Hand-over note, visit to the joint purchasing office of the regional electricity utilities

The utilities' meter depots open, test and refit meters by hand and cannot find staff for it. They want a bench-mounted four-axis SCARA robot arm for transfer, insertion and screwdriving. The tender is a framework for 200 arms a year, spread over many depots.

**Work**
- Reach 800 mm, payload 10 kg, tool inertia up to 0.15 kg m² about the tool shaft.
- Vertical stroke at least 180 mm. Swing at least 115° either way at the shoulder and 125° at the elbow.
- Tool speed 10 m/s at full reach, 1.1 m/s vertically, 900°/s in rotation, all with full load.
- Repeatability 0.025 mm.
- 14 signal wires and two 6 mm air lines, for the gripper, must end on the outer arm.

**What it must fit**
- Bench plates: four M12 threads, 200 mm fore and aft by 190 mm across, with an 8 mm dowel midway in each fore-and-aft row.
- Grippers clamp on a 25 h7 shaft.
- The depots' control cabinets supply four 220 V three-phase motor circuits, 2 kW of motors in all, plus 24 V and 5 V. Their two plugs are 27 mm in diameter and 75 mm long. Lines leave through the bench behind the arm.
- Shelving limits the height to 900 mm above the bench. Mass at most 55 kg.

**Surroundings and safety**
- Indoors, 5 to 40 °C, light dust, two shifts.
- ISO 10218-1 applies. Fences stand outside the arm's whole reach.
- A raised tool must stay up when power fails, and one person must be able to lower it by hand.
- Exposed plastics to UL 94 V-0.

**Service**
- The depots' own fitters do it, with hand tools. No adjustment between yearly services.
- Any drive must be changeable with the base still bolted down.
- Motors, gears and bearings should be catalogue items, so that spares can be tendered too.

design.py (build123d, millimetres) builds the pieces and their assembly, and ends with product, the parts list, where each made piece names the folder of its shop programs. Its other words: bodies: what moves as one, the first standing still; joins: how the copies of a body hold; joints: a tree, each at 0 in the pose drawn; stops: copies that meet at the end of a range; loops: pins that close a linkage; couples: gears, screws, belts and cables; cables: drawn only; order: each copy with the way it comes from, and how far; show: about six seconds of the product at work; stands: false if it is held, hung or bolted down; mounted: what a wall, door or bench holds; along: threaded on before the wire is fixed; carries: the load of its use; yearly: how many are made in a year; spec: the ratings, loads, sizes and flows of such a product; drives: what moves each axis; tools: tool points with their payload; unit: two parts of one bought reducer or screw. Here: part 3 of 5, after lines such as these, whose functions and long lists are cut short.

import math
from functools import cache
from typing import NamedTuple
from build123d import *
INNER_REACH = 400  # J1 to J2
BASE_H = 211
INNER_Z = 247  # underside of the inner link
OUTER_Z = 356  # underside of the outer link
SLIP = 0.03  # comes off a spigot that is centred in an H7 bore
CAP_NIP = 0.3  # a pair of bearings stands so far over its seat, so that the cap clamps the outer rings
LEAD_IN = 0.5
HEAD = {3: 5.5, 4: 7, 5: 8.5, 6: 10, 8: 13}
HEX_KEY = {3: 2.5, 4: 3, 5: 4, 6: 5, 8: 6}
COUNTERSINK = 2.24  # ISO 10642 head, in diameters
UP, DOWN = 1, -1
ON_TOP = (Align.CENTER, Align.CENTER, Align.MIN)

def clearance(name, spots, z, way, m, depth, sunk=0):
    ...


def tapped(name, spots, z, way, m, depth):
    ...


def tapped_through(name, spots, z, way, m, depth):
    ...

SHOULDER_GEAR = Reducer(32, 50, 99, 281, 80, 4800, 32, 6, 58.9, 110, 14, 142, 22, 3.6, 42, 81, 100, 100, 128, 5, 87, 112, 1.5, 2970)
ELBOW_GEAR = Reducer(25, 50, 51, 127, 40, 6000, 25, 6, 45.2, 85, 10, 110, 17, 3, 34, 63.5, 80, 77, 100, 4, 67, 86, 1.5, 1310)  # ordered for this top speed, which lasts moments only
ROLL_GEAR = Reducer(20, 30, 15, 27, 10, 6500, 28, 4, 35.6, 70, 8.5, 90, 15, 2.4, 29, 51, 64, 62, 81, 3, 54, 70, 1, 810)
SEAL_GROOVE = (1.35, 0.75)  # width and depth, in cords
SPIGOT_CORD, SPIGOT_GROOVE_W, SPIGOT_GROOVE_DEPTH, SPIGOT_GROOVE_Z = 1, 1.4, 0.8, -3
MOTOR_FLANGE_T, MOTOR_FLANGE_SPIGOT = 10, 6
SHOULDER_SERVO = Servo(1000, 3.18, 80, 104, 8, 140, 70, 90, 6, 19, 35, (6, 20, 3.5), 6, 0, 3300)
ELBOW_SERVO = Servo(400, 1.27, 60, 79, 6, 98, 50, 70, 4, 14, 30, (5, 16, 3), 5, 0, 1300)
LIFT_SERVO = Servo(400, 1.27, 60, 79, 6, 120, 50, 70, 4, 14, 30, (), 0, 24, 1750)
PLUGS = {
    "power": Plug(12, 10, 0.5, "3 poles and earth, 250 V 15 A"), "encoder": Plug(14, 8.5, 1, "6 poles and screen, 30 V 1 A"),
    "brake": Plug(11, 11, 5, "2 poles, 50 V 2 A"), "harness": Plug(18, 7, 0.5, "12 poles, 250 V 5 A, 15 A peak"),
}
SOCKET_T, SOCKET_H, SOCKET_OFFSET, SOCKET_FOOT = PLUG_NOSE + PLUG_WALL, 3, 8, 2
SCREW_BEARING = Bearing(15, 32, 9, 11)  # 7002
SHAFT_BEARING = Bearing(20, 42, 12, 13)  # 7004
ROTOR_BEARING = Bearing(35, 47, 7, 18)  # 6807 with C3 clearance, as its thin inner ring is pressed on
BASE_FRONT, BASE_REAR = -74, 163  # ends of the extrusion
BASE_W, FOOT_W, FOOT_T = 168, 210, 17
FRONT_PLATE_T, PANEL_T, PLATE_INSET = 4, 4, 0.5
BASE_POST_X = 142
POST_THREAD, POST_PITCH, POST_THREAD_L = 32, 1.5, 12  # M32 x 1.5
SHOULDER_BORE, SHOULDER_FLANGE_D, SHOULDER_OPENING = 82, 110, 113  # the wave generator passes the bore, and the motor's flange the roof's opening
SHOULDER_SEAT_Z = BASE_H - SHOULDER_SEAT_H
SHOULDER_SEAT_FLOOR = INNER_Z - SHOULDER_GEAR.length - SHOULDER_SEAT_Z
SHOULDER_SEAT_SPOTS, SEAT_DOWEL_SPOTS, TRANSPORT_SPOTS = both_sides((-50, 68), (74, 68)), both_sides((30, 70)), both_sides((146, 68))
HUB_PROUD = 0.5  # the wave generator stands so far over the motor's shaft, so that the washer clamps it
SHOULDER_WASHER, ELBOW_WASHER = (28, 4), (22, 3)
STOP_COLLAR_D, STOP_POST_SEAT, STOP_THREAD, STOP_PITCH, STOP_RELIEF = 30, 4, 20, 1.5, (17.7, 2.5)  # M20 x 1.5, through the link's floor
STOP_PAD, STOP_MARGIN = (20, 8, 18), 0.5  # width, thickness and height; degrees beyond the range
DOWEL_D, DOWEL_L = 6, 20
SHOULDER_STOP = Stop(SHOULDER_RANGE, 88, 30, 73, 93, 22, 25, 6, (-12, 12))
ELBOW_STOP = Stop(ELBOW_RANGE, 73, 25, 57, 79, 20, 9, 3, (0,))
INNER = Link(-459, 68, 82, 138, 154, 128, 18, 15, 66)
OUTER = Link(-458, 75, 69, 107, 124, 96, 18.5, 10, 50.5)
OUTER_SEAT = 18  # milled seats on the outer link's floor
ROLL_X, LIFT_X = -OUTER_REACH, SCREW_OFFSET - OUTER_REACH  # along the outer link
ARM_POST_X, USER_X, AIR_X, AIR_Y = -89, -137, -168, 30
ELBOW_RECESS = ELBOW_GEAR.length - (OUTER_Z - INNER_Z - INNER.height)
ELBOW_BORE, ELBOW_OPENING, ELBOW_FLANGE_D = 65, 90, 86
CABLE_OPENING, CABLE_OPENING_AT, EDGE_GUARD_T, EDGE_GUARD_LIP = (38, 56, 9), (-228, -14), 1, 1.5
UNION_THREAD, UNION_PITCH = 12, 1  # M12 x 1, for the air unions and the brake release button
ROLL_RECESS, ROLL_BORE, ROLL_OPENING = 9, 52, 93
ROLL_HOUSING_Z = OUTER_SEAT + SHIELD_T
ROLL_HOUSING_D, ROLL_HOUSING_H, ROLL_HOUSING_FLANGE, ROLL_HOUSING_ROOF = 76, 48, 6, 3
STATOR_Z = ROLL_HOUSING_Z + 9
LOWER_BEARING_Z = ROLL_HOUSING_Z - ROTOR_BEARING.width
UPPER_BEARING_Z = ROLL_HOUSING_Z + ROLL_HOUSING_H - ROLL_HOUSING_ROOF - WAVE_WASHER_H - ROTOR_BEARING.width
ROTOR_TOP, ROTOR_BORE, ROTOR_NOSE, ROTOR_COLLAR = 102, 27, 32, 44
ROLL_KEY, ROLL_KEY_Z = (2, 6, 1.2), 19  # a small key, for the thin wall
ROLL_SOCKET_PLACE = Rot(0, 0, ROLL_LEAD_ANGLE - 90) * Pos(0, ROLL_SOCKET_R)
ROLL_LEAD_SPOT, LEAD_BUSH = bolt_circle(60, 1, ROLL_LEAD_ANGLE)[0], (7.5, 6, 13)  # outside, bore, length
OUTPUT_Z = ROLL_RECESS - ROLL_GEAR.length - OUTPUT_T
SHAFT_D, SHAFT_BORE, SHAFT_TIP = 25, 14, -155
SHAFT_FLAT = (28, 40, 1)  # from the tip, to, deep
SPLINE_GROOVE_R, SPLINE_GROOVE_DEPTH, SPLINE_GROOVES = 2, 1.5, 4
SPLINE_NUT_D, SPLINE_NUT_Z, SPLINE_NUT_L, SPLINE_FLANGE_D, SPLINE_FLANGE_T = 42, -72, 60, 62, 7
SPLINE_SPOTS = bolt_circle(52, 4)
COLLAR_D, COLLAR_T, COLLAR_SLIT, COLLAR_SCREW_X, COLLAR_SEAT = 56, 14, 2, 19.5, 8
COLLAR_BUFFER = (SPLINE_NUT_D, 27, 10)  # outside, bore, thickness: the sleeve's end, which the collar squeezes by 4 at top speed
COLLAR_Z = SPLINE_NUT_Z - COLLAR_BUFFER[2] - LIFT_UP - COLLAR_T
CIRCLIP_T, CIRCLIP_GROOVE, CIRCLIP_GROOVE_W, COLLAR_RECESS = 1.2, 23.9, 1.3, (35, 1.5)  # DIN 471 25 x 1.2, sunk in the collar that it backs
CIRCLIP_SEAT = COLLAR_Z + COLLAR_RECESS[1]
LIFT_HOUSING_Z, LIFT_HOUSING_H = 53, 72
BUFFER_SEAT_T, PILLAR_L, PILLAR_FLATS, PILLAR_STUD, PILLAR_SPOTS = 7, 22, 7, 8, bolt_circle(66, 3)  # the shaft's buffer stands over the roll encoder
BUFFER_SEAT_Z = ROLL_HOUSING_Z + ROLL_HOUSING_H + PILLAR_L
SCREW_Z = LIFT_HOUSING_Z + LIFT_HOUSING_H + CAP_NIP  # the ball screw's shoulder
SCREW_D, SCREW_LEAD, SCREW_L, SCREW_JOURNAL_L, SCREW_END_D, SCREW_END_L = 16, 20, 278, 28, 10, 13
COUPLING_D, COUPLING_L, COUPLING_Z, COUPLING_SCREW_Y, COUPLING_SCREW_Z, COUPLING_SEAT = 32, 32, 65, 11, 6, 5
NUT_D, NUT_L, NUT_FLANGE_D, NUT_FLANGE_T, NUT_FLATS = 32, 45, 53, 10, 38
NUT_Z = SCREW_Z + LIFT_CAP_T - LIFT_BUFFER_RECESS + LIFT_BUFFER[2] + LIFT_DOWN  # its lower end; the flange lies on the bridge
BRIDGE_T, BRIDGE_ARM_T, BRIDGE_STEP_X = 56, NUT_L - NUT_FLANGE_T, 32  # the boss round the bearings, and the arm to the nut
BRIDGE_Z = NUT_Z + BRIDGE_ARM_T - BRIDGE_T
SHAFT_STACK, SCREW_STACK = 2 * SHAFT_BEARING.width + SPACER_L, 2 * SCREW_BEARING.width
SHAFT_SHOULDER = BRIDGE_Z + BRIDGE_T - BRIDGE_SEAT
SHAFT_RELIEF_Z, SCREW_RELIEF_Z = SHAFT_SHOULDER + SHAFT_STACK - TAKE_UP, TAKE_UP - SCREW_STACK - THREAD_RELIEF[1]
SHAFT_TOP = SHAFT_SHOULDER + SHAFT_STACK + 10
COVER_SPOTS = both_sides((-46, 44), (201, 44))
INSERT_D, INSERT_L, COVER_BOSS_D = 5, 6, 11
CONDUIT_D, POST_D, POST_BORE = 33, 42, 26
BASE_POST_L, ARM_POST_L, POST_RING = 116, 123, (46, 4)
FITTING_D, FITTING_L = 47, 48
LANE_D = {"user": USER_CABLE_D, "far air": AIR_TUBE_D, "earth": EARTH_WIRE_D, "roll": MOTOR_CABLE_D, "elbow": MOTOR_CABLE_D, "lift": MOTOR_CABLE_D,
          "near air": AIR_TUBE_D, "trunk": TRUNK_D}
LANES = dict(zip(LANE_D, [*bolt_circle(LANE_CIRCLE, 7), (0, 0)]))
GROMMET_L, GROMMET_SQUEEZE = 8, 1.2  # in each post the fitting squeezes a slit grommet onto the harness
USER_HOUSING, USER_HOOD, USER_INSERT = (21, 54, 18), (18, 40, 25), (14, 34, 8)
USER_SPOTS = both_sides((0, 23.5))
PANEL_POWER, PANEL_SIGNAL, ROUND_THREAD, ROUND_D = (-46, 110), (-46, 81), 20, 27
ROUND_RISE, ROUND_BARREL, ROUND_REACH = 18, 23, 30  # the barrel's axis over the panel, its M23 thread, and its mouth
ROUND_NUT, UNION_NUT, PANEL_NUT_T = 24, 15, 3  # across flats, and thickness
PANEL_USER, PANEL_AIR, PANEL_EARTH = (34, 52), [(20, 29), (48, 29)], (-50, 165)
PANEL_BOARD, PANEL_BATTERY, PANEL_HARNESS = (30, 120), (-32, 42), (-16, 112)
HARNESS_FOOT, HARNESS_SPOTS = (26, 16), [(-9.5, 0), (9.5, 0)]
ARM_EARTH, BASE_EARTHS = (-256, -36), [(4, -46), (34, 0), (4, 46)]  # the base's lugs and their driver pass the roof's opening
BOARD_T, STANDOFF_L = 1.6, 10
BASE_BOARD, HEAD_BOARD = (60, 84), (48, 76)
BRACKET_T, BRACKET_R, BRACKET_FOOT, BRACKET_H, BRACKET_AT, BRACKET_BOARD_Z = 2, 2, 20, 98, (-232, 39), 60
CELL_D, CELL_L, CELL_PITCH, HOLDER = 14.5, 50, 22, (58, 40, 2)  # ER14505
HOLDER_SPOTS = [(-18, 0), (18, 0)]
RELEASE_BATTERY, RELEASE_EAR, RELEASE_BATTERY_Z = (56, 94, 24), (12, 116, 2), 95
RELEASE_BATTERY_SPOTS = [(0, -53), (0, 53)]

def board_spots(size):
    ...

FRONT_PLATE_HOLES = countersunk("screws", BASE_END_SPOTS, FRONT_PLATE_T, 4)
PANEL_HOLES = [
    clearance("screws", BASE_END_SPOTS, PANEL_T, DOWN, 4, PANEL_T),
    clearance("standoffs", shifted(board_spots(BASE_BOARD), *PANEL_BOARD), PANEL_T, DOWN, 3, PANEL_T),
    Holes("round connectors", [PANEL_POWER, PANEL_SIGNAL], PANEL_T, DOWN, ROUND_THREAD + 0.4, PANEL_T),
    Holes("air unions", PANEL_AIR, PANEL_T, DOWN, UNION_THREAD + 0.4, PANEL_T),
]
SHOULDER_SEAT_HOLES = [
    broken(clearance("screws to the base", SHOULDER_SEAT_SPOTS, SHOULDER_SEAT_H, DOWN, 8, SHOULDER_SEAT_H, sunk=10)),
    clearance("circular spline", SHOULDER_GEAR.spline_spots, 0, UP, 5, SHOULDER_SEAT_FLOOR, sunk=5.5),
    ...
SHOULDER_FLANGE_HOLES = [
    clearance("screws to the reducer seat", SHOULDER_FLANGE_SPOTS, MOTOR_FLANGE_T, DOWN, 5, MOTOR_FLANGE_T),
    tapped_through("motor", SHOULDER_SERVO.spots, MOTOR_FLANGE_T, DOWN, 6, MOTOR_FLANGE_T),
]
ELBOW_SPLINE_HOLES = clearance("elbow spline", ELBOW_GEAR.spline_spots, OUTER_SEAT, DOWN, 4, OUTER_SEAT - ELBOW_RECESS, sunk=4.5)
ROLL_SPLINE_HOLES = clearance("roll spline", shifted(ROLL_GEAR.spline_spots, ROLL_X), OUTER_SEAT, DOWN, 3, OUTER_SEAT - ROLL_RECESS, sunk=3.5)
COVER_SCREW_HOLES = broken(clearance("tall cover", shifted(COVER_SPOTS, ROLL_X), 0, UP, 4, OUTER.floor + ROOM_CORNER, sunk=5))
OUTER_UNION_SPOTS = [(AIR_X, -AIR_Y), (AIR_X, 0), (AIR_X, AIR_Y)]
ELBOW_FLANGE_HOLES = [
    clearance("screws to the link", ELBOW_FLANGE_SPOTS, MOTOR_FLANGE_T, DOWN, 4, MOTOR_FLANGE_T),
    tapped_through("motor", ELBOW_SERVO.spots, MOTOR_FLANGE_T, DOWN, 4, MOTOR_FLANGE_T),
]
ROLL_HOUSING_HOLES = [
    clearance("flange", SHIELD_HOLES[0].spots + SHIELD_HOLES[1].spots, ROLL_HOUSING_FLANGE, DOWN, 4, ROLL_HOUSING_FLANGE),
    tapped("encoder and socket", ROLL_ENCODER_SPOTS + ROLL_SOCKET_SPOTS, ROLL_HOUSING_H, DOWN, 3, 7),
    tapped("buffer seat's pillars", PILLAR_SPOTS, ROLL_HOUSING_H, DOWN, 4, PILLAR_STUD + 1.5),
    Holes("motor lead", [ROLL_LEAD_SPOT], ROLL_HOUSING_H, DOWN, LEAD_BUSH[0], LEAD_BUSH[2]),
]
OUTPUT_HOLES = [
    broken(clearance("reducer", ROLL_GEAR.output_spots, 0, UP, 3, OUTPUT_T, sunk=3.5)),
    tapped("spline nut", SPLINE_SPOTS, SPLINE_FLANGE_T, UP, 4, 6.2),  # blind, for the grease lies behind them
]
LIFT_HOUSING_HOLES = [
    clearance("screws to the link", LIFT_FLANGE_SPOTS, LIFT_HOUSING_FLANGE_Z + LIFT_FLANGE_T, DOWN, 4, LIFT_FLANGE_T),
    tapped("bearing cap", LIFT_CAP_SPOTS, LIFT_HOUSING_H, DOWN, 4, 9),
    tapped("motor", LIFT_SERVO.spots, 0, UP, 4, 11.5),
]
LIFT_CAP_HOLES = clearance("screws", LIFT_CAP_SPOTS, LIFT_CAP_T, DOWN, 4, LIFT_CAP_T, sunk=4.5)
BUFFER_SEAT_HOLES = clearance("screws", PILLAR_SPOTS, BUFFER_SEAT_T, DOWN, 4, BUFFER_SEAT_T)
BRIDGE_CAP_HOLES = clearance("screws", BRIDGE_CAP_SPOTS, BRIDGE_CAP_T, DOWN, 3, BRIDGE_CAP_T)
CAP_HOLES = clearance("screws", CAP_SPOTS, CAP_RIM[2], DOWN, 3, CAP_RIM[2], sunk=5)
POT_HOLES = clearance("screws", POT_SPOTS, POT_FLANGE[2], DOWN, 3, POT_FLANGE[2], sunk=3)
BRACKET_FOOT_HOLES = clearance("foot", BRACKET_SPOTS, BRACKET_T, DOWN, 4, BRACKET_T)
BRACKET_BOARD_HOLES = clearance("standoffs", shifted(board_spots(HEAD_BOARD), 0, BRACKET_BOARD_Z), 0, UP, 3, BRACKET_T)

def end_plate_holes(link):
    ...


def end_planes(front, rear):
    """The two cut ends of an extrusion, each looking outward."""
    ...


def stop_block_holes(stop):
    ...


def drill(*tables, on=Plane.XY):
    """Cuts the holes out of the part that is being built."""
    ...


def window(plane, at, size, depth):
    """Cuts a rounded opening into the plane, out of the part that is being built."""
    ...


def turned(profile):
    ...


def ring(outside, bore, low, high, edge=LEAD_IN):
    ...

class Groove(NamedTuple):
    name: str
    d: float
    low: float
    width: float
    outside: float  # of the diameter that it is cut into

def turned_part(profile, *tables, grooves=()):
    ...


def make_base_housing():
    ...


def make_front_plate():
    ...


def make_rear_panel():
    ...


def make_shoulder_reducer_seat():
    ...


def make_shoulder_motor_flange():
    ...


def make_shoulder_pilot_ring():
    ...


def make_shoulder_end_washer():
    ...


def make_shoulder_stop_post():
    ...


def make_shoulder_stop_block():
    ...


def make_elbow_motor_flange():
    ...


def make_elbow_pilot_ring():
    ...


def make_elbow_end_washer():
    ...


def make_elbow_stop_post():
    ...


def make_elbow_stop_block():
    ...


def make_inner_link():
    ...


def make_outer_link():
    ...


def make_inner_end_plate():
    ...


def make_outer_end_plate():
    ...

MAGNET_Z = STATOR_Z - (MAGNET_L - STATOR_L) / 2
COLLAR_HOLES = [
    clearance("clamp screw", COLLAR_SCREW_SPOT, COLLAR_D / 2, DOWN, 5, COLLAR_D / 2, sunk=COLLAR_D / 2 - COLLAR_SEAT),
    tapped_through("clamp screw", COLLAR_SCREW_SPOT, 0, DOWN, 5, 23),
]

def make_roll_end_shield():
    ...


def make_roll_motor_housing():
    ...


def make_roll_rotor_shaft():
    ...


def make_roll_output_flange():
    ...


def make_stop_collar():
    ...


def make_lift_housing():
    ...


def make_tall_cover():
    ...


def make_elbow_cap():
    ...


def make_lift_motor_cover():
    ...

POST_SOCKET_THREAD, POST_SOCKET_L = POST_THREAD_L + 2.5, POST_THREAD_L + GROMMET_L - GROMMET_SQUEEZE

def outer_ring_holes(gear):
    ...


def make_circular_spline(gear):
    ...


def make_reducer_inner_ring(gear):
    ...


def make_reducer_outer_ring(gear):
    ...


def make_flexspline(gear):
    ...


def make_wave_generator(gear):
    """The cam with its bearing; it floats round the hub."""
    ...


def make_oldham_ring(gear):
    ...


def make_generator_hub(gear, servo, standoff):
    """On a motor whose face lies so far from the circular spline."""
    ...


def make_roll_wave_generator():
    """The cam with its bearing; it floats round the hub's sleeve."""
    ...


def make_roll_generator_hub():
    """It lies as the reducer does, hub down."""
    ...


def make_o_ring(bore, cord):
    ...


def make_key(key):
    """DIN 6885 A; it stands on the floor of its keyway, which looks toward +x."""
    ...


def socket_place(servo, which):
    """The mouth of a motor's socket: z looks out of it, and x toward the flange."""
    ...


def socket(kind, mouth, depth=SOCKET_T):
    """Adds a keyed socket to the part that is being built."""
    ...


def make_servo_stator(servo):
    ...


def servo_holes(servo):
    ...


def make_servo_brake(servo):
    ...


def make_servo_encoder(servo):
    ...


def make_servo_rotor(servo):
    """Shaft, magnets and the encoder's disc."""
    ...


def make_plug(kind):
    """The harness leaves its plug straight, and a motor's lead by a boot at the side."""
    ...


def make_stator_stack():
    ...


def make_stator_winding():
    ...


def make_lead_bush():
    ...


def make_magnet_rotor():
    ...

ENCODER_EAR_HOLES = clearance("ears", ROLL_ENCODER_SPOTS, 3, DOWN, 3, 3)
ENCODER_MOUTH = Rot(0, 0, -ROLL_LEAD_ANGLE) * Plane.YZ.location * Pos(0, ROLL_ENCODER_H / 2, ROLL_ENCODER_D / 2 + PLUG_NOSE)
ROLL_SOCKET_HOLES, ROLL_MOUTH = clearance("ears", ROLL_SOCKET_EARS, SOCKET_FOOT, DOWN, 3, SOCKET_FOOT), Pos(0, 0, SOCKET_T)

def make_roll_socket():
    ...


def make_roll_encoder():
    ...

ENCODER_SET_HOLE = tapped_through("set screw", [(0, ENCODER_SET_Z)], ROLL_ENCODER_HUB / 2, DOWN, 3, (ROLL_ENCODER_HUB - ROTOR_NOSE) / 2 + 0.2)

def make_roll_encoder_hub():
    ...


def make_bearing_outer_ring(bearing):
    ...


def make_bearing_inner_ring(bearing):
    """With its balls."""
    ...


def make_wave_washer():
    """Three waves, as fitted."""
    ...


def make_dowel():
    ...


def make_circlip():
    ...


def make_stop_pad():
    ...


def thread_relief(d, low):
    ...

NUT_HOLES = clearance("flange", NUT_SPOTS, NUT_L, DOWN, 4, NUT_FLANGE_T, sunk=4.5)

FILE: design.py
def make_ball_nut():
    bore = SCREW_D + 2 * SLIP
    with BuildPart() as nut:
        revolve(turned([(bore, 0), (NUT_D - SLIP, 0, 1), (NUT_D - SLIP, BRIDGE_ARM_T), (NUT_FLANGE_D, BRIDGE_ARM_T), (NUT_FLANGE_D, NUT_L, LEAD_IN), (bore, NUT_L)]), axis=Axis.Z)
        Box(NUT_FLATS, 2 * NUT_FLANGE_D, NUT_L, align=ON_TOP, mode=Mode.INTERSECT)
        drill(NUT_HOLES)
    return nut.part


COUPLING_SPOTS = [(COUPLING_SCREW_Y, COUPLING_SCREW_Z), (COUPLING_SCREW_Y, COUPLING_L - COUPLING_SCREW_Z)]  # on Plane.YZ
COUPLING_HOLES = [
    clearance("clamp screws", COUPLING_SPOTS, COUPLING_D / 2, DOWN, 3, COUPLING_D / 2, sunk=COUPLING_D / 2 - COUPLING_SEAT),
    tapped_through("clamp screws", COUPLING_SPOTS, 0, DOWN, 3, COUPLING_D / 2),
]


def make_coupling():
    """Two slit hubs with the disc pack between them."""
    hub, top = 2 * COUPLING_SCREW_Z + 1, COUPLING_L
    with BuildPart() as coupling:
        revolve(turned([(LIFT_SERVO.shaft, 0), (COUPLING_D, 0, LEAD_IN), (COUPLING_D, hub), (COUPLING_D - 8, hub), (COUPLING_D - 8, hub + 2), (COUPLING_D, hub + 2),
                        (COUPLING_D, top - hub - 2), (COUPLING_D - 8, top - hub - 2), (COUPLING_D - 8, top - hub), (COUPLING_D, top - hub), (COUPLING_D, top, LEAD_IN),
                        (SCREW_END_D, top), (SCREW_END_D, top - hub), (LIFT_SERVO.shaft + 1, top - hub), (LIFT_SERVO.shaft + 1, hub), (LIFT_SERVO.shaft, hub)]), axis=Axis.Z)
        with Locations((0, 0, 0), (0, 0, top - hub)):
            Box(1.5, COUPLING_D, hub, align=(Align.CENTER, Align.MIN, Align.MIN), mode=Mode.SUBTRACT)
        drill(*COUPLING_HOLES, on=Plane.YZ)
    return coupling.part


def make_buffer(size):
    return turned_part(ring(size[0], size[1], 0, size[2], 0.3))


PILLAR_HOLE = tapped("screw", [(0, 0)], PILLAR_L, DOWN, 4, 10)


def make_seat_pillar():
    with BuildPart() as pillar:
        hexagon(PILLAR_FLATS, 0, PILLAR_L)
        revolve(turned([(0, -PILLAR_STUD), (PILLAR_HOLE.thread, -PILLAR_STUD, LEAD_IN), (PILLAR_HOLE.thread, 0), (0, 0)]), axis=Axis.Z)
        drill(PILLAR_HOLE)
    return pillar.part


SPLINE_TRACK = SHAFT_D / 2 + SPLINE_GROOVE_R - SPLINE_GROOVE_DEPTH


def make_spline_shaft():
    """Hollow, with four ball grooves; the tool clamps on the 25 h7 end."""
    journal, start = SHAFT_BEARING.bore, COLLAR_Z + COLLAR_T - 1
    section = [(SHAFT_BORE, SHAFT_TIP, LEAD_IN), (SHAFT_D, SHAFT_TIP, 1), (SHAFT_D, SHAFT_SHOULDER), (journal, SHAFT_SHOULDER), (journal, SHAFT_TOP, LEAD_IN), (SHAFT_BORE, SHAFT_TOP)]
    grooves = [Groove("circlip groove", CIRCLIP_GROOVE, CIRCLIP_SEAT - CIRCLIP_GROOVE_W, CIRCLIP_GROOVE_W, SHAFT_D), thread_relief(journal, SHAFT_RELIEF_Z)]
    with BuildPart() as shaft:
        add(turned_part(section, grooves=grooves))
        with Locations((0, 0, start)), PolarLocations(SPLINE_TRACK, SPLINE_GROOVES, 45):
            Cylinder(SPLINE_GROOVE_R, SHAFT_SHOULDER - start, align=ON_TOP, mode=Mode.SUBTRACT)
        with Locations((SHAFT_FLAT[2] - SHAFT_D / 2, 0, SHAFT_TIP + SHAFT_FLAT[0])):
            Box(SHAFT_D, SHAFT_D, SHAFT_FLAT[1] - SHAFT_FLAT[0], align=(Align.MAX, Align.CENTER, Align.MIN), mode=Mode.SUBTRACT)
    return shaft.part


SPLINE_NUT_HOLES = clearance("flange", SPLINE_SPOTS, 0, UP, 4, SPLINE_FLANGE_T, sunk=4)


def make_spline_nut():
    """Its origin lies in the flange's lower face."""
    low, bore, body = SPLINE_NUT_Z - OUTPUT_Z, SHAFT_D + 2 * SLIP, SPLINE_NUT_D - SLIP
    with BuildPart() as nut:
        revolve(turned([(bore, low), (body, low, 1), (body, 0), (SPLINE_FLANGE_D, 0), (SPLINE_FLANGE_D, SPLINE_FLANGE_T, LEAD_IN), (body, SPLINE_FLANGE_T),
                        (body, low + SPLINE_NUT_L, 1), (bore, low + SPLINE_NUT_L)]), axis=Axis.Z)
        with Locations((0, 0, low + 4)), PolarLocations(SPLINE_TRACK, SPLINE_GROOVES, 45):
            Cylinder(SPLINE_GROOVE_R - SLIP, SPLINE_NUT_L - 8, align=ON_TOP)  # rows of balls
        drill(SPLINE_NUT_HOLES)
    return nut.part


# ------------------------------------------------------------------ bought: fittings and electrical parts
def hexagon(across, z, height):
    """Adds spanner flats to the part that is being built."""
    with BuildSketch(Plane.XY.offset(z)) as flats:
        RegularPolygon(across / 2, 6, major_radius=False)
    extrude(flats.sketch, amount=height)


def make_conduit_fitting():
    neck, mouth = FITTING_D - 4, CONDUIT_D + 1.5
    with BuildPart() as fitting:
        revolve(turned([(POST_BORE, -POST_THREAD_L), (POST_THREAD, -POST_THREAD_L, 1), (POST_THREAD, 0), (POST_D + 1, 0), (POST_D + 2, 5), (FITTING_D - 1, 6), (FITTING_D, 13),
                        (neck, 14), (neck, 16), (FITTING_D, 28), (FITTING_D - 2, 29), (FITTING_D + 1, 30), (FITTING_D + 1, 42), (neck, FITTING_L), (mouth, FITTING_L),
                        (mouth, 30), (POST_BORE, 26)]), axis=Axis.Z)
        with Locations((0, 0, 31)), PolarLocations(FITTING_D / 2 + 0.5, 8):
            Box(3, FITTING_D / 2, FITTING_L, align=ON_TOP, mode=Mode.SUBTRACT)  # spanner flats
    return fitting.part


def make_harness_grommet():
    """At its free length, with a hole for each line."""
    with BuildPart() as grommet:
        Cylinder((POST_THREAD - POST_PITCH) / 2 - SLIP, GROMMET_L, align=ON_TOP)
        for lane, spot in LANES.items():
            with Locations(spot):
                Cylinder(LANE_D[lane] / 2, GROMMET_L, align=ON_TOP, mode=Mode.SUBTRACT)
    return grommet.part


def make_edge_guard():
    """A channel strip that is laid round the cable opening."""
    def grown(by):
        return [size + k * by for size, k in zip(CABLE_OPENING, (2, 2, 1))]

    with BuildPart() as guard:
        for z, height, by in ((EDGE_GUARD_T, EDGE_GUARD_T, EDGE_GUARD_LIP), (0, OUTER.roof, 0), (-OUTER.roof, EDGE_GUARD_T, EDGE_GUARD_LIP)):
            with BuildSketch(Plane.XY.offset(z)):
                RectangleRounded(*grown(by))
                RectangleRounded(*grown(-EDGE_GUARD_T), mode=Mode.SUBTRACT)
            extrude(amount=-height)
    return guard.part


USER_HOLES = clearance("screws", USER_SPOTS, USER_HOUSING[2], DOWN, 3, USER_HOUSING[2], sunk=4)


def make_user_socket():
    with BuildPart() as housing:
        with BuildSketch():
            RectangleRounded(*USER_HOUSING[:2], 1.5)
        extrude(amount=USER_HOUSING[2])
        with BuildSketch():
            RectangleRounded(*USER_INSERT[:2], 3)
        extrude(amount=-USER_INSERT[2])
        window(Plane.XY.offset(USER_HOUSING[2]), (0, 0), (*USER_INSERT[:2], 3), USER_INSERT[2])
        drill(USER_HOLES)
    return housing.part


def make_user_hood():
    with BuildPart() as hood:
        Box(*USER_HOOD, align=ON_TOP)
        fillet(hood.edges().filter_by_position(Axis.Z, 1, USER_HOOD[2]), 1.2)
        with BuildSketch():
            RectangleRounded(*USER_INSERT[:2], 3)
        extrude(amount=-USER_INSERT[2])
    return hood.part


UNION_L, UNION_H = 16, 18

def make_air_union():
    with BuildPart() as union:
        hexagon(14, 0, 6)
        revolve(turned([(0, -UNION_L), (10, -UNION_L), (10, 2 - UNION_L), (UNION_THREAD, 2 - UNION_L, LEAD_IN), (UNION_THREAD, 6), (13, 6), (13, UNION_H - 3, LEAD_IN),
                        (8, UNION_H - 3), (8, UNION_H - 2), (12, UNION_H - 2), (12, UNION_H, 0.4), (0, UNION_H)]), axis=Axis.Z)
        Cylinder(3.1, 3 * UNION_H, mode=Mode.SUBTRACT)
    return union.part


ROUND_THREAD_L, BUTTON_L, POWER_POLES, SIGNAL_POLES = 10, 18, 16, 13


def make_round_connector(poles, coding):
    """Its barrel points to +x. coding: the angle of the second key, by which the power and the signal plug can't be mixed up."""
    knee, floor = Pos(0, 0, ROUND_RISE), ROUND_REACH - 10
    barrel = [(0, 0), (ROUND_BARREL, 0), (ROUND_BARREL, ROUND_REACH, 1), (19, ROUND_REACH), (19, floor), (0, floor)]
    with BuildPart() as connector:
        hexagon(ROUND_D - 3, 0, 5)
        revolve(turned([(0, -ROUND_THREAD_L), (ROUND_THREAD, -ROUND_THREAD_L, 1), (ROUND_THREAD, 5), (22, 5), (22, ROUND_RISE), (0, ROUND_RISE)]), axis=Axis.Z)
        with Locations(knee):
            Sphere(ROUND_D / 2)
        revolve(knee * Plane.YZ.location * turned(barrel), axis=Axis(knee.position, (1, 0, 0)))
        with Locations(knee * Plane.YZ.offset(floor).location):
            with PolarLocations(7, poles - 5):
                Cylinder(0.6, 7, align=ON_TOP)
            with PolarLocations(3.5, 5):
                Cylinder(0.6, 7, align=ON_TOP)
            Cylinder(0.6, 8, align=ON_TOP)  # the pin for earth or screen meets first
            with Locations(*[Rot(0, 0, angle) * Pos(9.5, 0) for angle in (0, coding)]):
                Box(2, 2, 9, align=ON_TOP)  # keys
    return connector.part


HARNESS_HOLES = clearance("foot", HARNESS_SPOTS, SOCKET_FOOT, DOWN, 3, SOCKET_FOOT)
HARNESS_MOUTH = Plane((0, HARNESS_FOOT[1] / 2, SOCKET_FOOT + PLUGS["harness"].body[0] / 2), x_dir=(0, 0, 1), z_dir=(0, 1, 0)).location


def make_harness_socket():
    """It lies on its side, with its mouth up."""
    with BuildPart() as part:
        Box(*HARNESS_FOOT, SOCKET_FOOT, align=ON_TOP)
        socket("harness", HARNESS_MOUTH, HARNESS_FOOT[1])
        drill(HARNESS_HOLES)
    return part.part


def make_panel_nut(thread, across):
    with BuildPart() as nut:
        hexagon(across, 0, PANEL_NUT_T)
        Cylinder(thread / 2, PANEL_NUT_T, align=ON_TOP, mode=Mode.SUBTRACT)
    return nut.part


def make_release_button():
    return turned_part([(0, -BUTTON_L), (10, -BUTTON_L), (10, -12), (UNION_THREAD, -12), (UNION_THREAD, 0), (15, 0), (15, 1.5, 0.8), (9.2, 1.5), (9.2, 0.5), (9, 0.5), (9, 1.8, 0.3), (0, 1.8)])


def make_standoff():
    with BuildPart() as standoff:
        hexagon(5.5, 0, STANDOFF_L)
        Cylinder(1.5, STANDOFF_L, align=ON_TOP, mode=Mode.SUBTRACT)
    return standoff.part


HOLDER_HOLES = clearance("screws", HOLDER_SPOTS, HOLDER[2], DOWN, 3, HOLDER[2])
CELL_Z = HOLDER[2] + CELL_D / 2


def make_battery_holder():
    length, width, thickness = HOLDER
    with BuildPart() as holder:
        Box(length, width, thickness, align=ON_TOP)
        with GridLocations(CELL_L + 3, CELL_PITCH, 2, 2):
            Box(3, CELL_D, CELL_Z + 4, align=ON_TOP)  # contacts
        with BuildSketch(Plane.YZ):
            with Locations((-CELL_PITCH / 2, 0), (CELL_PITCH / 2, 0)):
                Rectangle(CELL_D + 2.4, CELL_Z + 3, align=(Align.CENTER, Align.MIN))
                with Locations((0, CELL_Z)):
                    Circle(CELL_D / 2 + 0.02, mode=Mode.SUBTRACT)
        extrude(amount=6, both=True)  # clips
        drill(HOLDER_HOLES)
    return holder.part


def make_cell():
    return turned_part([(0, -CELL_L / 2), (CELL_D, -CELL_L / 2, LEAD_IN), (CELL_D, CELL_L / 2 - 1.2, LEAD_IN), (5, CELL_L / 2 - 1.2), (5, CELL_L / 2), (0, CELL_L / 2)])


RELEASE_BATTERY_HOLES = clearance("ears", RELEASE_BATTERY_SPOTS, RELEASE_EAR[2], DOWN, 3, RELEASE_EAR[2])


def make_release_battery():
    with BuildPart() as battery:
        Box(*RELEASE_BATTERY, align=ON_TOP)
        chamfer(battery.faces().sort_by(Axis.Z)[-1].edges(), 1)
        Box(*RELEASE_EAR, align=ON_TOP)
        drill(RELEASE_BATTERY_HOLES)
    return battery.part


LUG_T, LUG_L, LUG_D, TOOTHED_WASHER_H = 0.8, 18, 4.5, 1.2


def make_toothed_washer():
    with BuildPart() as washer:
        revolve(turned(ring(8, 4.3, 0, TOOTHED_WASHER_H, 0.1)), axis=Axis.Z)
        with PolarLocations(4, 11):
            Box(2, 0.5, TOOTHED_WASHER_H, align=ON_TOP, mode=Mode.SUBTRACT)
    return washer.part


def make_earth_lug():
    with BuildPart() as lug:
        with BuildSketch():
            Circle(4.25)
            Rectangle(9, 3.4, align=(Align.MIN, Align.CENTER))
            Circle(2.15, mode=Mode.SUBTRACT)
        extrude(amount=LUG_T)
        with BuildSketch(Plane.YZ.offset(8)):
            with Locations((0, LUG_D / 2 + 0.1)):
                Circle(LUG_D / 2)
        extrude(amount=LUG_L - 8)
    return lug.part


def make_insert():
    return turned_part([(4, 0), (INSERT_D, 0), (INSERT_D, -INSERT_L), (4, -INSERT_L)])


@cache
def make_screw(standard, m, length):
    tip = [(0, -length), (m, -length, 0.12 * m)]
    head, top, key, socket_depth = {
        "ISO4762": ([(m, 0), (HEAD[m], 0), (HEAD[m], m, 0.1 * m), (0, m)], m, HEX_KEY[m], 0.55 * m),
        "ISO7380": ([(m, 0), (1.9 * m, 0), (1.9 * m, 0.08 * m), (1.55 * m, 0.35 * m), (0.85 * m, 0.55 * m), (0, 0.55 * m)], 0.55 * m, HEX_KEY[m] - 0.5, 0.35 * m),
        "ISO10642": ([(m, (m - COUNTERSINK * m) / 2), (COUNTERSINK * m, 0), (0, 0)], 0, HEX_KEY[m] - 0.5, 0.4 * m),
        "ISO4026": ([(m, 0), (0, 0)], 0, m / 2, 0.45 * m),
    }[standard]
    with BuildPart() as screw:
        revolve(turned(tip + head), axis=Axis.Z)
        with BuildSketch(Plane.XY.offset(top)):
            RegularPolygon(key / 2, 6, major_radius=False)
        extrude(amount=-socket_depth, mode=Mode.SUBTRACT)
    return screw.part


# ------------------------------------------------------------------ places
FLIP, TURN_OVER = Rot(180, 0, 0), Rot(0, 180, 0)
INNER_AT = Pos(0, 0, INNER_Z)
OUTER_AT = Pos(-INNER_REACH, 0, OUTER_Z)
OUTER_TOP = OUTER_AT * Pos(0, 0, OUTER.height)
ROLL_AXIS, LIFT_AXIS = OUTER_AT * Pos(ROLL_X, 0, 0), OUTER_AT * Pos(LIFT_X, 0, 0)
FRONT_AT, PANEL_AT = (end.location for end in end_planes(BASE_FRONT, BASE_REAR))
INNER_ENDS = [INNER_AT * end.location for end in end_planes(INNER.front, INNER.rear)]
OUTER_ENDS = [OUTER_AT * end.location for end in end_planes(OUTER.front, OUTER.rear)]

SHOULDER_SEAT_AT = Pos(0, 0, SHOULDER_SEAT_Z)
SHOULDER_FLANGE_AT = SHOULDER_SEAT_AT * FLIP
SHOULDER_MOTOR_AT = SHOULDER_SEAT_AT * Pos(0, 0, -MOTOR_FLANGE_T)
SHOULDER_GEAR_AT = SHOULDER_SEAT_AT * Pos(0, 0, SHOULDER_SEAT_FLOOR)
SHOULDER_BLOCK_AT, SHOULDER_POST_AT = Pos(0, 0, BASE_H), INNER_AT * Pos(-SHOULDER_STOP.post_r, 0, STOP_POST_SEAT)
ELBOW_FLANGE_AT = OUTER_AT * Pos(0, 0, OUTER_SEAT)
ELBOW_TURN = Rot(0, 0, 90) * TURN_OVER  # shaft down, and the sockets toward the cap's near side
ELBOW_MOTOR_AT = ELBOW_FLANGE_AT * Pos(0, 0, MOTOR_FLANGE_T) * ELBOW_TURN
ELBOW_GEAR_AT = OUTER_AT * Pos(0, 0, ELBOW_RECESS) * ELBOW_TURN
SHOULDER_STANDOFF, ELBOW_STANDOFF = MOTOR_FLANGE_T + SHOULDER_SEAT_FLOOR, MOTOR_FLANGE_T + OUTER_SEAT - ELBOW_RECESS  # motor's face to circular spline
ELBOW_BLOCK_AT, ELBOW_POST_AT = INNER_AT * Pos(-INNER_REACH, 0, INNER.height), OUTER_AT * Pos(-ELBOW_STOP.post_r, 0, STOP_POST_SEAT)

ROLL_GEAR_AT = ROLL_AXIS * Pos(0, 0, ROLL_RECESS) * FLIP
SHIELD_AT, ROLL_HOUSING_AT = ROLL_AXIS * Pos(0, 0, OUTER_SEAT), ROLL_AXIS * Pos(0, 0, ROLL_HOUSING_Z)
ROLL_ENCODER_AT = ROLL_HOUSING_AT * Pos(0, 0, ROLL_HOUSING_H)
ROLL_SOCKET_AT = ROLL_ENCODER_AT * ROLL_SOCKET_PLACE
STATOR_AT = ROLL_AXIS * Pos(0, 0, STATOR_Z)
ROTOR_BEARINGS_AT = [ROLL_AXIS * Pos(0, 0, z) for z in (LOWER_BEARING_Z, UPPER_BEARING_Z)]
OUTPUT_AT, COLLAR_AT = ROLL_AXIS * Pos(0, 0, OUTPUT_Z), ROLL_AXIS * Pos(0, 0, COLLAR_Z)

LIFT_HOUSING_AT = LIFT_AXIS * Pos(0, 0, LIFT_HOUSING_Z)
LIFT_MOTOR_AT = LIFT_HOUSING_AT * Rot(0, 0, -90)
COUPLING_AT, SCREW_AT, NUT_AT = (LIFT_AXIS * Pos(0, 0, z) for z in (COUPLING_Z, SCREW_Z, NUT_Z))
SCREW_BEARINGS_AT = [SCREW_AT * Pos(0, 0, -k * SCREW_BEARING.width) for k in (2, 1)]
BUFFER_SEAT_AT = ROLL_AXIS * Pos(0, 0, BUFFER_SEAT_Z)
BRIDGE_AT = ROLL_AXIS * Pos(0, 0, BRIDGE_Z)
BRIDGE_CAP_AT = BRIDGE_AT * Pos(0, 0, BRIDGE_T + CAP_NIP)
SHAFT_BEARINGS_AT = [BRIDGE_CAP_AT * Pos(0, 0, -depth) for depth in (SHAFT_STACK, SHAFT_BEARING.width)]
SPACERS_AT = SHAFT_BEARINGS_AT[0] * Pos(0, 0, SHAFT_BEARING.width)

COVER_AT = OUTER_TOP * Pos(ROLL_X, 0, 0)
BASE_POST_AT, ARM_POST_AT = Pos(BASE_POST_X, 0, BASE_H + POST_RING[1]), OUTER_TOP * Pos(ARM_POST_X, 0, 0)
FITTINGS_AT = [BASE_POST_AT * Pos(0, 0, BASE_POST_L), ARM_POST_AT * Pos(0, 0, ARM_POST_L)]
GROMMETS_AT = [FITTINGS_AT[0] * Pos(0, 0, -POST_SOCKET_L), FITTINGS_AT[1] * Pos(0, 0, GROMMET_L - POST_SOCKET_L) * TURN_OVER]
USER_AT, BUTTON_AT = OUTER_TOP * Pos(USER_X, 0, 0), OUTER_TOP * Pos(*OUTER_UNION_SPOTS[1])
ARM_UNIONS_AT = [OUTER_TOP * Pos(*spot) for spot in OUTER_UNION_SPOTS[::2]]
BRACKET_PLACE = OUTER_TOP * Pos(*BRACKET_AT)
HEAD_BOARD_AT = BRACKET_PLACE * Plane.XZ.location * Pos(0, BRACKET_BOARD_Z, BRACKET_T + STANDOFF_L)


def outside_panel(*spots):
    return [PANEL_AT * Pos(x, y, PANEL_T) for x, y in spots]


def inside_panel(*spots):
    return [PANEL_AT * Pos(x, y, 0) * TURN_OVER for x, y in spots]


PANEL_USER_AT = outside_panel(PANEL_USER)[0] * Rot(0, 0, 90)
ROUNDS_AT, PANEL_UNIONS_AT = outside_panel(PANEL_POWER, PANEL_SIGNAL), outside_panel(*PANEL_AIR)
BASE_BOARD_AT = inside_panel(PANEL_BOARD)[0] * Pos(0, 0, STANDOFF_L)
HOLDER_AT, HARNESS_AT = inside_panel(PANEL_BATTERY, PANEL_HARNESS)
RELEASE_BATTERY_AT = FRONT_AT * Pos(0, RELEASE_BATTERY_Z, 0) * TURN_OVER
EARTHS_AT = [inside_panel(PANEL_EARTH)[0] * Rot(0, 0, -90), OUTER_TOP * Pos(*ARM_EARTH), *[Pos(x, y, FOOT_T) for x, y in BASE_EARTHS]]
LUGS_AT = [place * Pos(0, 0, TOOTHED_WASHER_H) for place in EARTHS_AT]
BASE_STANDOFFS_AT, HEAD_STANDOFFS_AT = ([board * Pos(x, y, -STANDOFF_L) for x, y in board_spots(size)] for board, size in ((BASE_BOARD_AT, BASE_BOARD), (HEAD_BOARD_AT, HEAD_BOARD)))
SHOULDER_PLUGS_AT = [SHOULDER_MOTOR_AT * socket_place(SHOULDER_SERVO, which) for which in ("power", "encoder")]
ELBOW_PLUGS_AT = [ELBOW_MOTOR_AT * socket_place(ELBOW_SERVO, which) for which in ("power", "encoder")]
LIFT_PLUGS_AT = [LIFT_MOTOR_AT * socket_place(LIFT_SERVO, which) for which in ("power", "encoder", "brake")]
ROLL_PLUGS_AT, HARNESS_PLUG_AT = [ROLL_SOCKET_AT * ROLL_MOUTH, ROLL_ENCODER_AT * ENCODER_MOUTH], HARNESS_AT * HARNESS_MOUTH


def key_place(servo):
    return Pos(servo.shaft / 2 - servo.key[2], 0, servo.key_z)


def washer_place(servo):
    return Pos(0, 0, servo.shaft_l + HUB_PROUD)


def pilot_place(gear):
    return Pos(0, 0, gear.length - gear.pilot_depth)


def spline_seal_place(gear):
    return Pos(0, 0, SEAL_GROOVE[1] * gear.cord / 2)


def dowel_places(spots, face):
    return [face * Pos(x, y, -DOWEL_L / 2) for x, y in spots]


def pad_places(stop, block):
    return [block * Rot(0, 0, side * stop.pad_angle) * Pos(stop.outer_r - 0.5, -side * STOP_PAD[1] / 2, stop.height) for side in (-1, 1)]


MOTOR_SEAL_AT, SPIGOT_SEAL_AT = Pos(0, 0, SEAL_GROOVE[1] * SPIGOT_CORD / 2), Pos(0, 0, SPIGOT_GROOVE_Z)
SPIGOT_SEALS = {  # bores
    "Shoulder motor seal": SHOULDER_SERVO.spigot, "Elbow motor seal": ELBOW_SERVO.spigot,
    "Shoulder flange seal": SHOULDER_BORE - 2 * SPIGOT_CORD, "Elbow flange seal": ELBOW_BORE - 2 * SPIGOT_CORD, "Roll shield seal": ROLL_BORE - 2 * SPIGOT_CORD,
}


def rim_seal_place(gear):
    return Pos(0, 0, gear.length - SEAL_GROOVE[1] * gear.cord / 2)


# ------------------------------------------------------------------ screws
def heads(holes, *places):
    """Where the heads bear in these holes, on pieces that lie at the given places."""
    z = holes.z + holes.way * holes.counterbore_depth
    return [place * Location((x, y, z), (180 * (holes.way == UP), 0, 0)) for place in places for x, y in holes.spots]


CAP_HEAD, BUTTON_HEAD, FLAT_HEAD, SET_SCREW = "ISO4762", "ISO7380", "ISO10642", "ISO4026"
# The screws of drives, stops and collar, the lock nuts and all posts go in with medium threadlocker, which is not listed as a join
SCREWS = {  # standard, thread, length, places
    "Front plate screw": (FLAT_HEAD, 4, 12, heads(FRONT_PLATE_HOLES, FRONT_AT)),
    "Rear panel screw": (BUTTON_HEAD, 4, 10, heads(PANEL_HOLES[0], PANEL_AT)),
    "Shoulder seat screw": (CAP_HEAD, 8, 20, heads(SHOULDER_SEAT_HOLES[0], SHOULDER_SEAT_AT)),
    "Shoulder flange screw": (CAP_HEAD, 5, 20, heads(SHOULDER_FLANGE_HOLES[0], SHOULDER_FLANGE_AT)),
    "Shoulder motor screw": (CAP_HEAD, 6, 16, heads(servo_holes(SHOULDER_SERVO), SHOULDER_MOTOR_AT)),
    "Shoulder end screw": (CAP_HEAD, 6, 16, [SHOULDER_MOTOR_AT * washer_place(SHOULDER_SERVO) * Pos(0, 0, SHOULDER_WASHER[1])]),
    "Shoulder spline screw": (CAP_HEAD, 5, 30, heads(SHOULDER_SEAT_HOLES[1], SHOULDER_SEAT_AT)),
    "Shoulder output screw": (CAP_HEAD, 5, 30, heads(outer_ring_holes(SHOULDER_GEAR), SHOULDER_GEAR_AT)),
    "Shoulder block screw": (CAP_HEAD, 8, 30, heads(stop_block_holes(SHOULDER_STOP), SHOULDER_BLOCK_AT)),
    "Inner plate screw": (FLAT_HEAD, 3, 10, heads(end_plate_holes(INNER), *INNER_ENDS)),
    "Elbow output screw": (CAP_HEAD, 4, 25, heads(outer_ring_holes(ELBOW_GEAR), ELBOW_GEAR_AT)),
    "Elbow block screw": (CAP_HEAD, 8, 30, heads(stop_block_holes(ELBOW_STOP), ELBOW_BLOCK_AT)),
    "Elbow spline screw": (CAP_HEAD, 4, 25, heads(ELBOW_SPLINE_HOLES, OUTER_AT)),
    "Elbow flange screw": (CAP_HEAD, 4, 20, heads(ELBOW_FLANGE_HOLES[0], ELBOW_FLANGE_AT)),
    "Elbow motor screw": (CAP_HEAD, 4, 14, heads(servo_holes(ELBOW_SERVO), ELBOW_MOTOR_AT)),
    "Elbow end screw": (CAP_HEAD, 5, 12, [ELBOW_MOTOR_AT * washer_place(ELBOW_SERVO) * Pos(0, 0, ELBOW_WASHER[1])]),
    "Outer plate screw": (FLAT_HEAD, 3, 10, heads(end_plate_holes(OUTER), *OUTER_ENDS)),
    "Roll spline screw": (CAP_HEAD, 3, 20, heads(ROLL_SPLINE_HOLES, OUTER_AT)),
    "Roll motor screw": (CAP_HEAD, 4, 30, heads(ROLL_HOUSING_HOLES[0], ROLL_HOUSING_AT)[:4]),
    "Roll housing screw": (CAP_HEAD, 4, 14, heads(ROLL_HOUSING_HOLES[0], ROLL_HOUSING_AT)[4:]),
    "Roll encoder screw": (CAP_HEAD, 3, 8, heads(ENCODER_EAR_HOLES, ROLL_ENCODER_AT)),
    "Roll socket screw": (CAP_HEAD, 3, 8, heads(ROLL_SOCKET_HOLES, ROLL_SOCKET_AT)),
    "Encoder set screw": (SET_SCREW, 3, 4, heads(ENCODER_SET_HOLE, ROLL_ENCODER_AT * Plane.YZ.location)),
    "Roll output screw": (CAP_HEAD, 3, 20, heads(OUTPUT_HOLES[0], OUTPUT_AT)),
    "Spline nut screw": (CAP_HEAD, 4, 8, heads(SPLINE_NUT_HOLES, OUTPUT_AT)),
    "Collar screw": (CAP_HEAD, 5, 20, heads(COLLAR_HOLES[0], COLLAR_AT * Plane.XZ.location)),
    "Lift motor screw": (CAP_HEAD, 4, 16, heads(servo_holes(LIFT_SERVO), LIFT_MOTOR_AT)),
    "Lift housing screw": (CAP_HEAD, 4, 16, heads(LIFT_HOUSING_HOLES[0], LIFT_HOUSING_AT)),
    "Lift cap screw": (CAP_HEAD, 4, 10, heads(LIFT_CAP_HOLES, SCREW_AT)),
    "Buffer seat screw": (CAP_HEAD, 4, 14, heads(BUFFER_SEAT_HOLES, BUFFER_SEAT_AT)),
    "Coupling screw": (CAP_HEAD, 3, 12, heads(COUPLING_HOLES[0], COUPLING_AT * Plane.YZ.location)),
    "Ball nut screw": (CAP_HEAD, 4, 16, heads(NUT_HOLES, NUT_AT)),
    "Bridge cap screw": (CAP_HEAD, 3, 12, heads(BRIDGE_CAP_HOLES, BRIDGE_CAP_AT)),
    "Tall cover screw": (CAP_HEAD, 4, 70, heads(COVER_SCREW_HOLES, OUTER_AT)),
    "Elbow cap screw": (CAP_HEAD, 3, 12, heads(CAP_HOLES, OUTER_TOP)),
    "Motor cover screw": (CAP_HEAD, 3, 12, heads(POT_HOLES, LIFT_AXIS * FLIP)),
    "Arm socket screw": (CAP_HEAD, 3, 20, heads(USER_HOLES, USER_AT)),
    "Panel socket screw": (CAP_HEAD, 3, 18, heads(USER_HOLES, PANEL_USER_AT)),
    "Holder screw": (CAP_HEAD, 3, 6, heads(HOLDER_HOLES, HOLDER_AT)),
    "Release battery screw": (CAP_HEAD, 3, 6, heads(RELEASE_BATTERY_HOLES, RELEASE_BATTERY_AT)),
    "Harness socket screw": (CAP_HEAD, 3, 6, heads(HARNESS_HOLES, HARNESS_AT)),
    "Panel earth screw": (BUTTON_HEAD, 4, 6, [LUGS_AT[0] * Pos(0, 0, LUG_T)]),
    "Earth screw": (BUTTON_HEAD, 4, 10, [lug * Pos(0, 0, LUG_T) for lug in LUGS_AT[1:]]),
    "Bracket screw": (BUTTON_HEAD, 4, 10, heads(BRACKET_FOOT_HOLES, BRACKET_PLACE)),
    "Base standoff screw": (BUTTON_HEAD, 3, 8, heads(PANEL_HOLES[1], PANEL_AT)),
    "Base board screw": (BUTTON_HEAD, 3, 6, [place * Pos(0, 0, STANDOFF_L + BOARD_T) for place in BASE_STANDOFFS_AT]),
    "Head standoff screw": (BUTTON_HEAD, 3, 6, heads(BRACKET_BOARD_HOLES, BRACKET_PLACE * Plane.XZ.location)),
    "Head board screw": (BUTTON_HEAD, 3, 6, [place * Pos(0, 0, STANDOFF_L + BOARD_T) for place in HEAD_STANDOFFS_AT]),
}


def at(places, part):
    return [place * part for place in places]


def screws(name):
    standard, m, length, places = SCREWS[name]
    return at(places, make_screw(standard, m, length))


if __name__ == "__main__":
    union, standoff, dowel, pad = make_air_union(), make_standoff(), make_dowel(), make_stop_pad()
    plug = {kind: make_plug(kind) for kind in PLUGS}
    seal = {name: make_o_ring(bore, SPIGOT_CORD) for name, bore in SPIGOT_SEALS.items()}
    assembly = Compound(children=[
        Location() * make_base_housing(),  # Base housing-1
        FRONT_AT * make_front_plate(),  # Front plate-1
        PANEL_AT * make_rear_panel(),  # Rear panel-1
        INNER_AT * make_inner_link(),  # Inner link-1
        *at(INNER_ENDS, make_inner_end_plate()),  # Inner end plate
        OUTER_AT * make_outer_link(),  # Outer link-1
        *at(OUTER_ENDS, make_outer_end_plate()),  # Outer end plate
        COVER_AT * make_tall_cover(),  # Tall cover-1
        *at([COVER_AT * Pos(*spot) * FLIP for spot in COVER_SPOTS], make_insert()),  # Cover insert
        OUTER_TOP * make_elbow_cap(),  # Elbow cap-1
        LIFT_AXIS * FLIP * make_lift_motor_cover(),  # Lift motor cover-1

        SHOULDER_SEAT_AT * make_shoulder_reducer_seat(),  # Shoulder reducer seat-1
        *at(dowel_places(SEAT_DOWEL_SPOTS, SHOULDER_SEAT_AT), dowel),  # Seat dowel
        SHOULDER_FLANGE_AT * make_shoulder_motor_flange(),  # Shoulder motor flange-1
        SHOULDER_FLANGE_AT * SPIGOT_SEAL_AT * seal["Shoulder flange seal"],  # Shoulder flange seal-1
        SHOULDER_MOTOR_AT * MOTOR_SEAL_AT * seal["Shoulder motor seal"],  # Shoulder motor seal-1
        SHOULDER_MOTOR_AT * make_servo_stator(SHOULDER_SERVO),  # Shoulder stator-1
        SHOULDER_MOTOR_AT * make_servo_encoder(SHOULDER_SERVO),  # Shoulder encoder-1
        SHOULDER_MOTOR_AT * make_servo_rotor(SHOULDER_SERVO),  # Shoulder rotor-1
        SHOULDER_PLUGS_AT[0] * plug["power"],  # Shoulder plug-1
        SHOULDER_PLUGS_AT[1] * plug["encoder"],  # Shoulder encoder plug-1
        SHOULDER_MOTOR_AT * key_place(SHOULDER_SERVO) * make_key(SHOULDER_SERVO.key),  # Shoulder key-1
        SHOULDER_MOTOR_AT * washer_place(SHOULDER_SERVO) * make_shoulder_end_washer(),  # Shoulder end washer-1
        SHOULDER_GEAR_AT * make_generator_hub(SHOULDER_GEAR, SHOULDER_SERVO, SHOULDER_STANDOFF),  # Shoulder generator hub-1
        SHOULDER_GEAR_AT * make_oldham_ring(SHOULDER_GEAR),  # Shoulder Oldham ring-1
        SHOULDER_GEAR_AT * make_wave_generator(SHOULDER_GEAR),  # Shoulder wave generator-1
        SHOULDER_GEAR_AT * make_circular_spline(SHOULDER_GEAR),  # Shoulder circular spline-1
        SHOULDER_GEAR_AT * make_reducer_inner_ring(SHOULDER_GEAR),  # Shoulder bearing inner ring-1
        SHOULDER_GEAR_AT * make_reducer_outer_ring(SHOULDER_GEAR),  # Shoulder bearing outer ring-1
        SHOULDER_GEAR_AT * make_flexspline(SHOULDER_GEAR),  # Shoulder flexspline-1
        SHOULDER_GEAR_AT * spline_seal_place(SHOULDER_GEAR) * make_o_ring(SHOULDER_GEAR.spline_seal, SHOULDER_GEAR.cord),  # Shoulder spline seal-1
        SHOULDER_GEAR_AT * rim_seal_place(SHOULDER_GEAR) * make_o_ring(SHOULDER_GEAR.rim_seal, SHOULDER_GEAR.cord),  # Shoulder rim seal-1
        SHOULDER_GEAR_AT * pilot_place(SHOULDER_GEAR) * make_shoulder_pilot_ring(),  # Shoulder pilot ring-1
        SHOULDER_BLOCK_AT * make_shoulder_stop_block(),  # Shoulder stop block-1
        *at(dowel_places(SHOULDER_STOP.dowel_spots, SHOULDER_BLOCK_AT), dowel),  # Shoulder dowel
        *at(pad_places(SHOULDER_STOP, SHOULDER_BLOCK_AT), pad),  # Shoulder stop pad
        SHOULDER_POST_AT * make_shoulder_stop_post(),  # Shoulder stop post-1

        ELBOW_FLANGE_AT * make_elbow_motor_flange(),  # Elbow motor flange-1
        ELBOW_FLANGE_AT * SPIGOT_SEAL_AT * seal["Elbow flange seal"],  # Elbow flange seal-1
        ELBOW_MOTOR_AT * MOTOR_SEAL_AT * seal["Elbow motor seal"],  # Elbow motor seal-1
        ELBOW_MOTOR_AT * make_servo_stator(ELBOW_SERVO),  # Elbow stator-1
        ELBOW_MOTOR_AT * make_servo_encoder(ELBOW_SERVO),  # Elbow encoder-1
        ELBOW_MOTOR_AT * make_servo_rotor(ELBOW_SERVO),  # Elbow rotor-1
        ELBOW_PLUGS_AT[0] * plug["power"],  # Elbow plug-1
        ELBOW_PLUGS_AT[1] * plug["encoder"],  # Elbow encoder plug-1
        ELBOW_MOTOR_AT * key_place(ELBOW_SERVO) * make_key(ELBOW_SERVO.key),  # Elbow key-1
        ELBOW_MOTOR_AT * washer_place(ELBOW_SERVO) * make_elbow_end_washer(),  # Elbow end washer-1
        ELBOW_GEAR_AT * make_generator_hub(ELBOW_GEAR, ELBOW_SERVO, ELBOW_STANDOFF),  # Elbow generator hub-1
        ELBOW_GEAR_AT * make_oldham_ring(ELBOW_GEAR),  # Elbow Oldham ring-1
        ELBOW_GEAR_AT * make_wave_generator(ELBOW_GEAR),  # Elbow wave generator-1
        ELBOW_GEAR_AT * make_circular_spline(ELBOW_GEAR),  # Elbow circular spline-1
        ELBOW_GEAR_AT * make_reducer_inner_ring(ELBOW_GEAR),  # Elbow bearing inner ring-1
        ELBOW_GEAR_AT * make_reducer_outer_ring(ELBOW_GEAR),  # Elbow bearing outer ring-1
        ELBOW_GEAR_AT * make_flexspline(ELBOW_GEAR),  # Elbow flexspline-1
        ELBOW_GEAR_AT * spline_seal_place(ELBOW_GEAR) * make_o_ring(ELBOW_GEAR.spline_seal, ELBOW_GEAR.cord),  # Elbow spline seal-1
        ELBOW_GEAR_AT * rim_seal_place(ELBOW_GEAR) * make_o_ring(ELBOW_GEAR.rim_seal, ELBOW_GEAR.cord),  # Elbow rim seal-1
        ELBOW_GEAR_AT * pilot_place(ELBOW_GEAR) * make_elbow_pilot_ring(),  # Elbow pilot ring-1
        ELBOW_BLOCK_AT * make_elbow_stop_block(),  # Elbow stop block-1
        *at(dowel_places(ELBOW_STOP.dowel_spots, ELBOW_BLOCK_AT), dowel),  # Elbow dowel
        *at(pad_places(ELBOW_STOP, ELBOW_BLOCK_AT), pad),  # Elbow stop pad

        ELBOW_POST_AT * make_elbow_stop_post(),  # Elbow stop post-1

        SHIELD_AT * make_roll_end_shield(),  # Roll end shield-1
        SHIELD_AT * SPIGOT_SEAL_AT * seal["Roll shield seal"],  # Roll shield seal-1
        ROLL_HOUSING_AT * make_roll_motor_housing(),  # Roll motor housing-1
        STATOR_AT * make_stator_stack(),  # Roll lamination stack-1
        STATOR_AT * make_stator_winding(),  # Roll stator-1
        ROLL_ENCODER_AT * Pos(*ROLL_LEAD_SPOT) * make_lead_bush(),  # Lead grommet-1
        ROLL_AXIS * Pos(0, 0, MAGNET_Z) * make_magnet_rotor(),  # Roll rotor-1
        ROLL_AXIS * make_roll_rotor_shaft(),  # Roll rotor shaft-1
        *at(ROTOR_BEARINGS_AT, make_bearing_outer_ring(ROTOR_BEARING)),  # Rotor bearing outer ring
        *at(ROTOR_BEARINGS_AT, make_bearing_inner_ring(ROTOR_BEARING)),  # Rotor bearing inner ring
        ROTOR_BEARINGS_AT[1] * Pos(0, 0, ROTOR_BEARING.width) * make_wave_washer(),  # Rotor wave washer-1
        ROLL_ENCODER_AT * make_roll_encoder(),  # Roll encoder-1
        ROLL_ENCODER_AT * make_roll_encoder_hub(),  # Roll encoder hub-1
        ROLL_SOCKET_AT * make_roll_socket(),  # Roll socket-1
        ROLL_PLUGS_AT[0] * plug["power"],  # Roll plug-1
        ROLL_PLUGS_AT[1] * plug["encoder"],  # Roll encoder plug-1
        ROLL_AXIS * Pos(ROTOR_NOSE / 2 - ROLL_KEY[2], 0, ROLL_KEY_Z) * make_key(ROLL_KEY),  # Roll key-1
        ROLL_GEAR_AT * make_roll_generator_hub(),  # Roll generator hub-1
        ROLL_GEAR_AT * make_oldham_ring(ROLL_GEAR),  # Roll Oldham ring-1
        ROLL_GEAR_AT * make_roll_wave_generator(),  # Roll wave generator-1
        ROLL_GEAR_AT * make_circular_spline(ROLL_GEAR),  # Roll circular spline-1
        ROLL_GEAR_AT * make_reducer_inner_ring(ROLL_GEAR),  # Roll bearing inner ring-1
        ROLL_GEAR_AT * make_reducer_outer_ring(ROLL_GEAR),  # Roll bearing outer ring-1
        ROLL_GEAR_AT * make_flexspline(ROLL_GEAR),  # Roll flexspline-1
        ROLL_GEAR_AT * spline_seal_place(ROLL_GEAR) * make_o_ring(ROLL_GEAR.spline_seal, ROLL_GEAR.cord),  # Roll spline seal-1
        ROLL_GEAR_AT * rim_seal_place(ROLL_GEAR) * make_o_ring(ROLL_GEAR.rim_seal, ROLL_GEAR.cord),  # Roll rim seal-1
        OUTPUT_AT * make_roll_output_flange(),  # Roll output flange-1
        OUTPUT_AT * make_spline_nut(),  # Spline nut-1
        ROLL_AXIS * make_spline_shaft(),  # Spline shaft-1
        COLLAR_AT * make_stop_collar(),  # Stop collar-1
        ROLL_AXIS * Pos(0, 0, CIRCLIP_SEAT - CIRCLIP_T) * make_circlip(),  # Collar circlip-1
        ROLL_AXIS * Pos(0, 0, SPLINE_NUT_Z - COLLAR_BUFFER[2]) * make_buffer(COLLAR_BUFFER),  # Collar buffer-1

        LIFT_HOUSING_AT * make_lift_housing(),  # Lift housing-1
        LIFT_MOTOR_AT * make_servo_stator(LIFT_SERVO),  # Lift stator-1
        LIFT_MOTOR_AT * make_servo_brake(LIFT_SERVO),  # Lift brake-1
        LIFT_MOTOR_AT * make_servo_encoder(LIFT_SERVO),  # Lift encoder-1
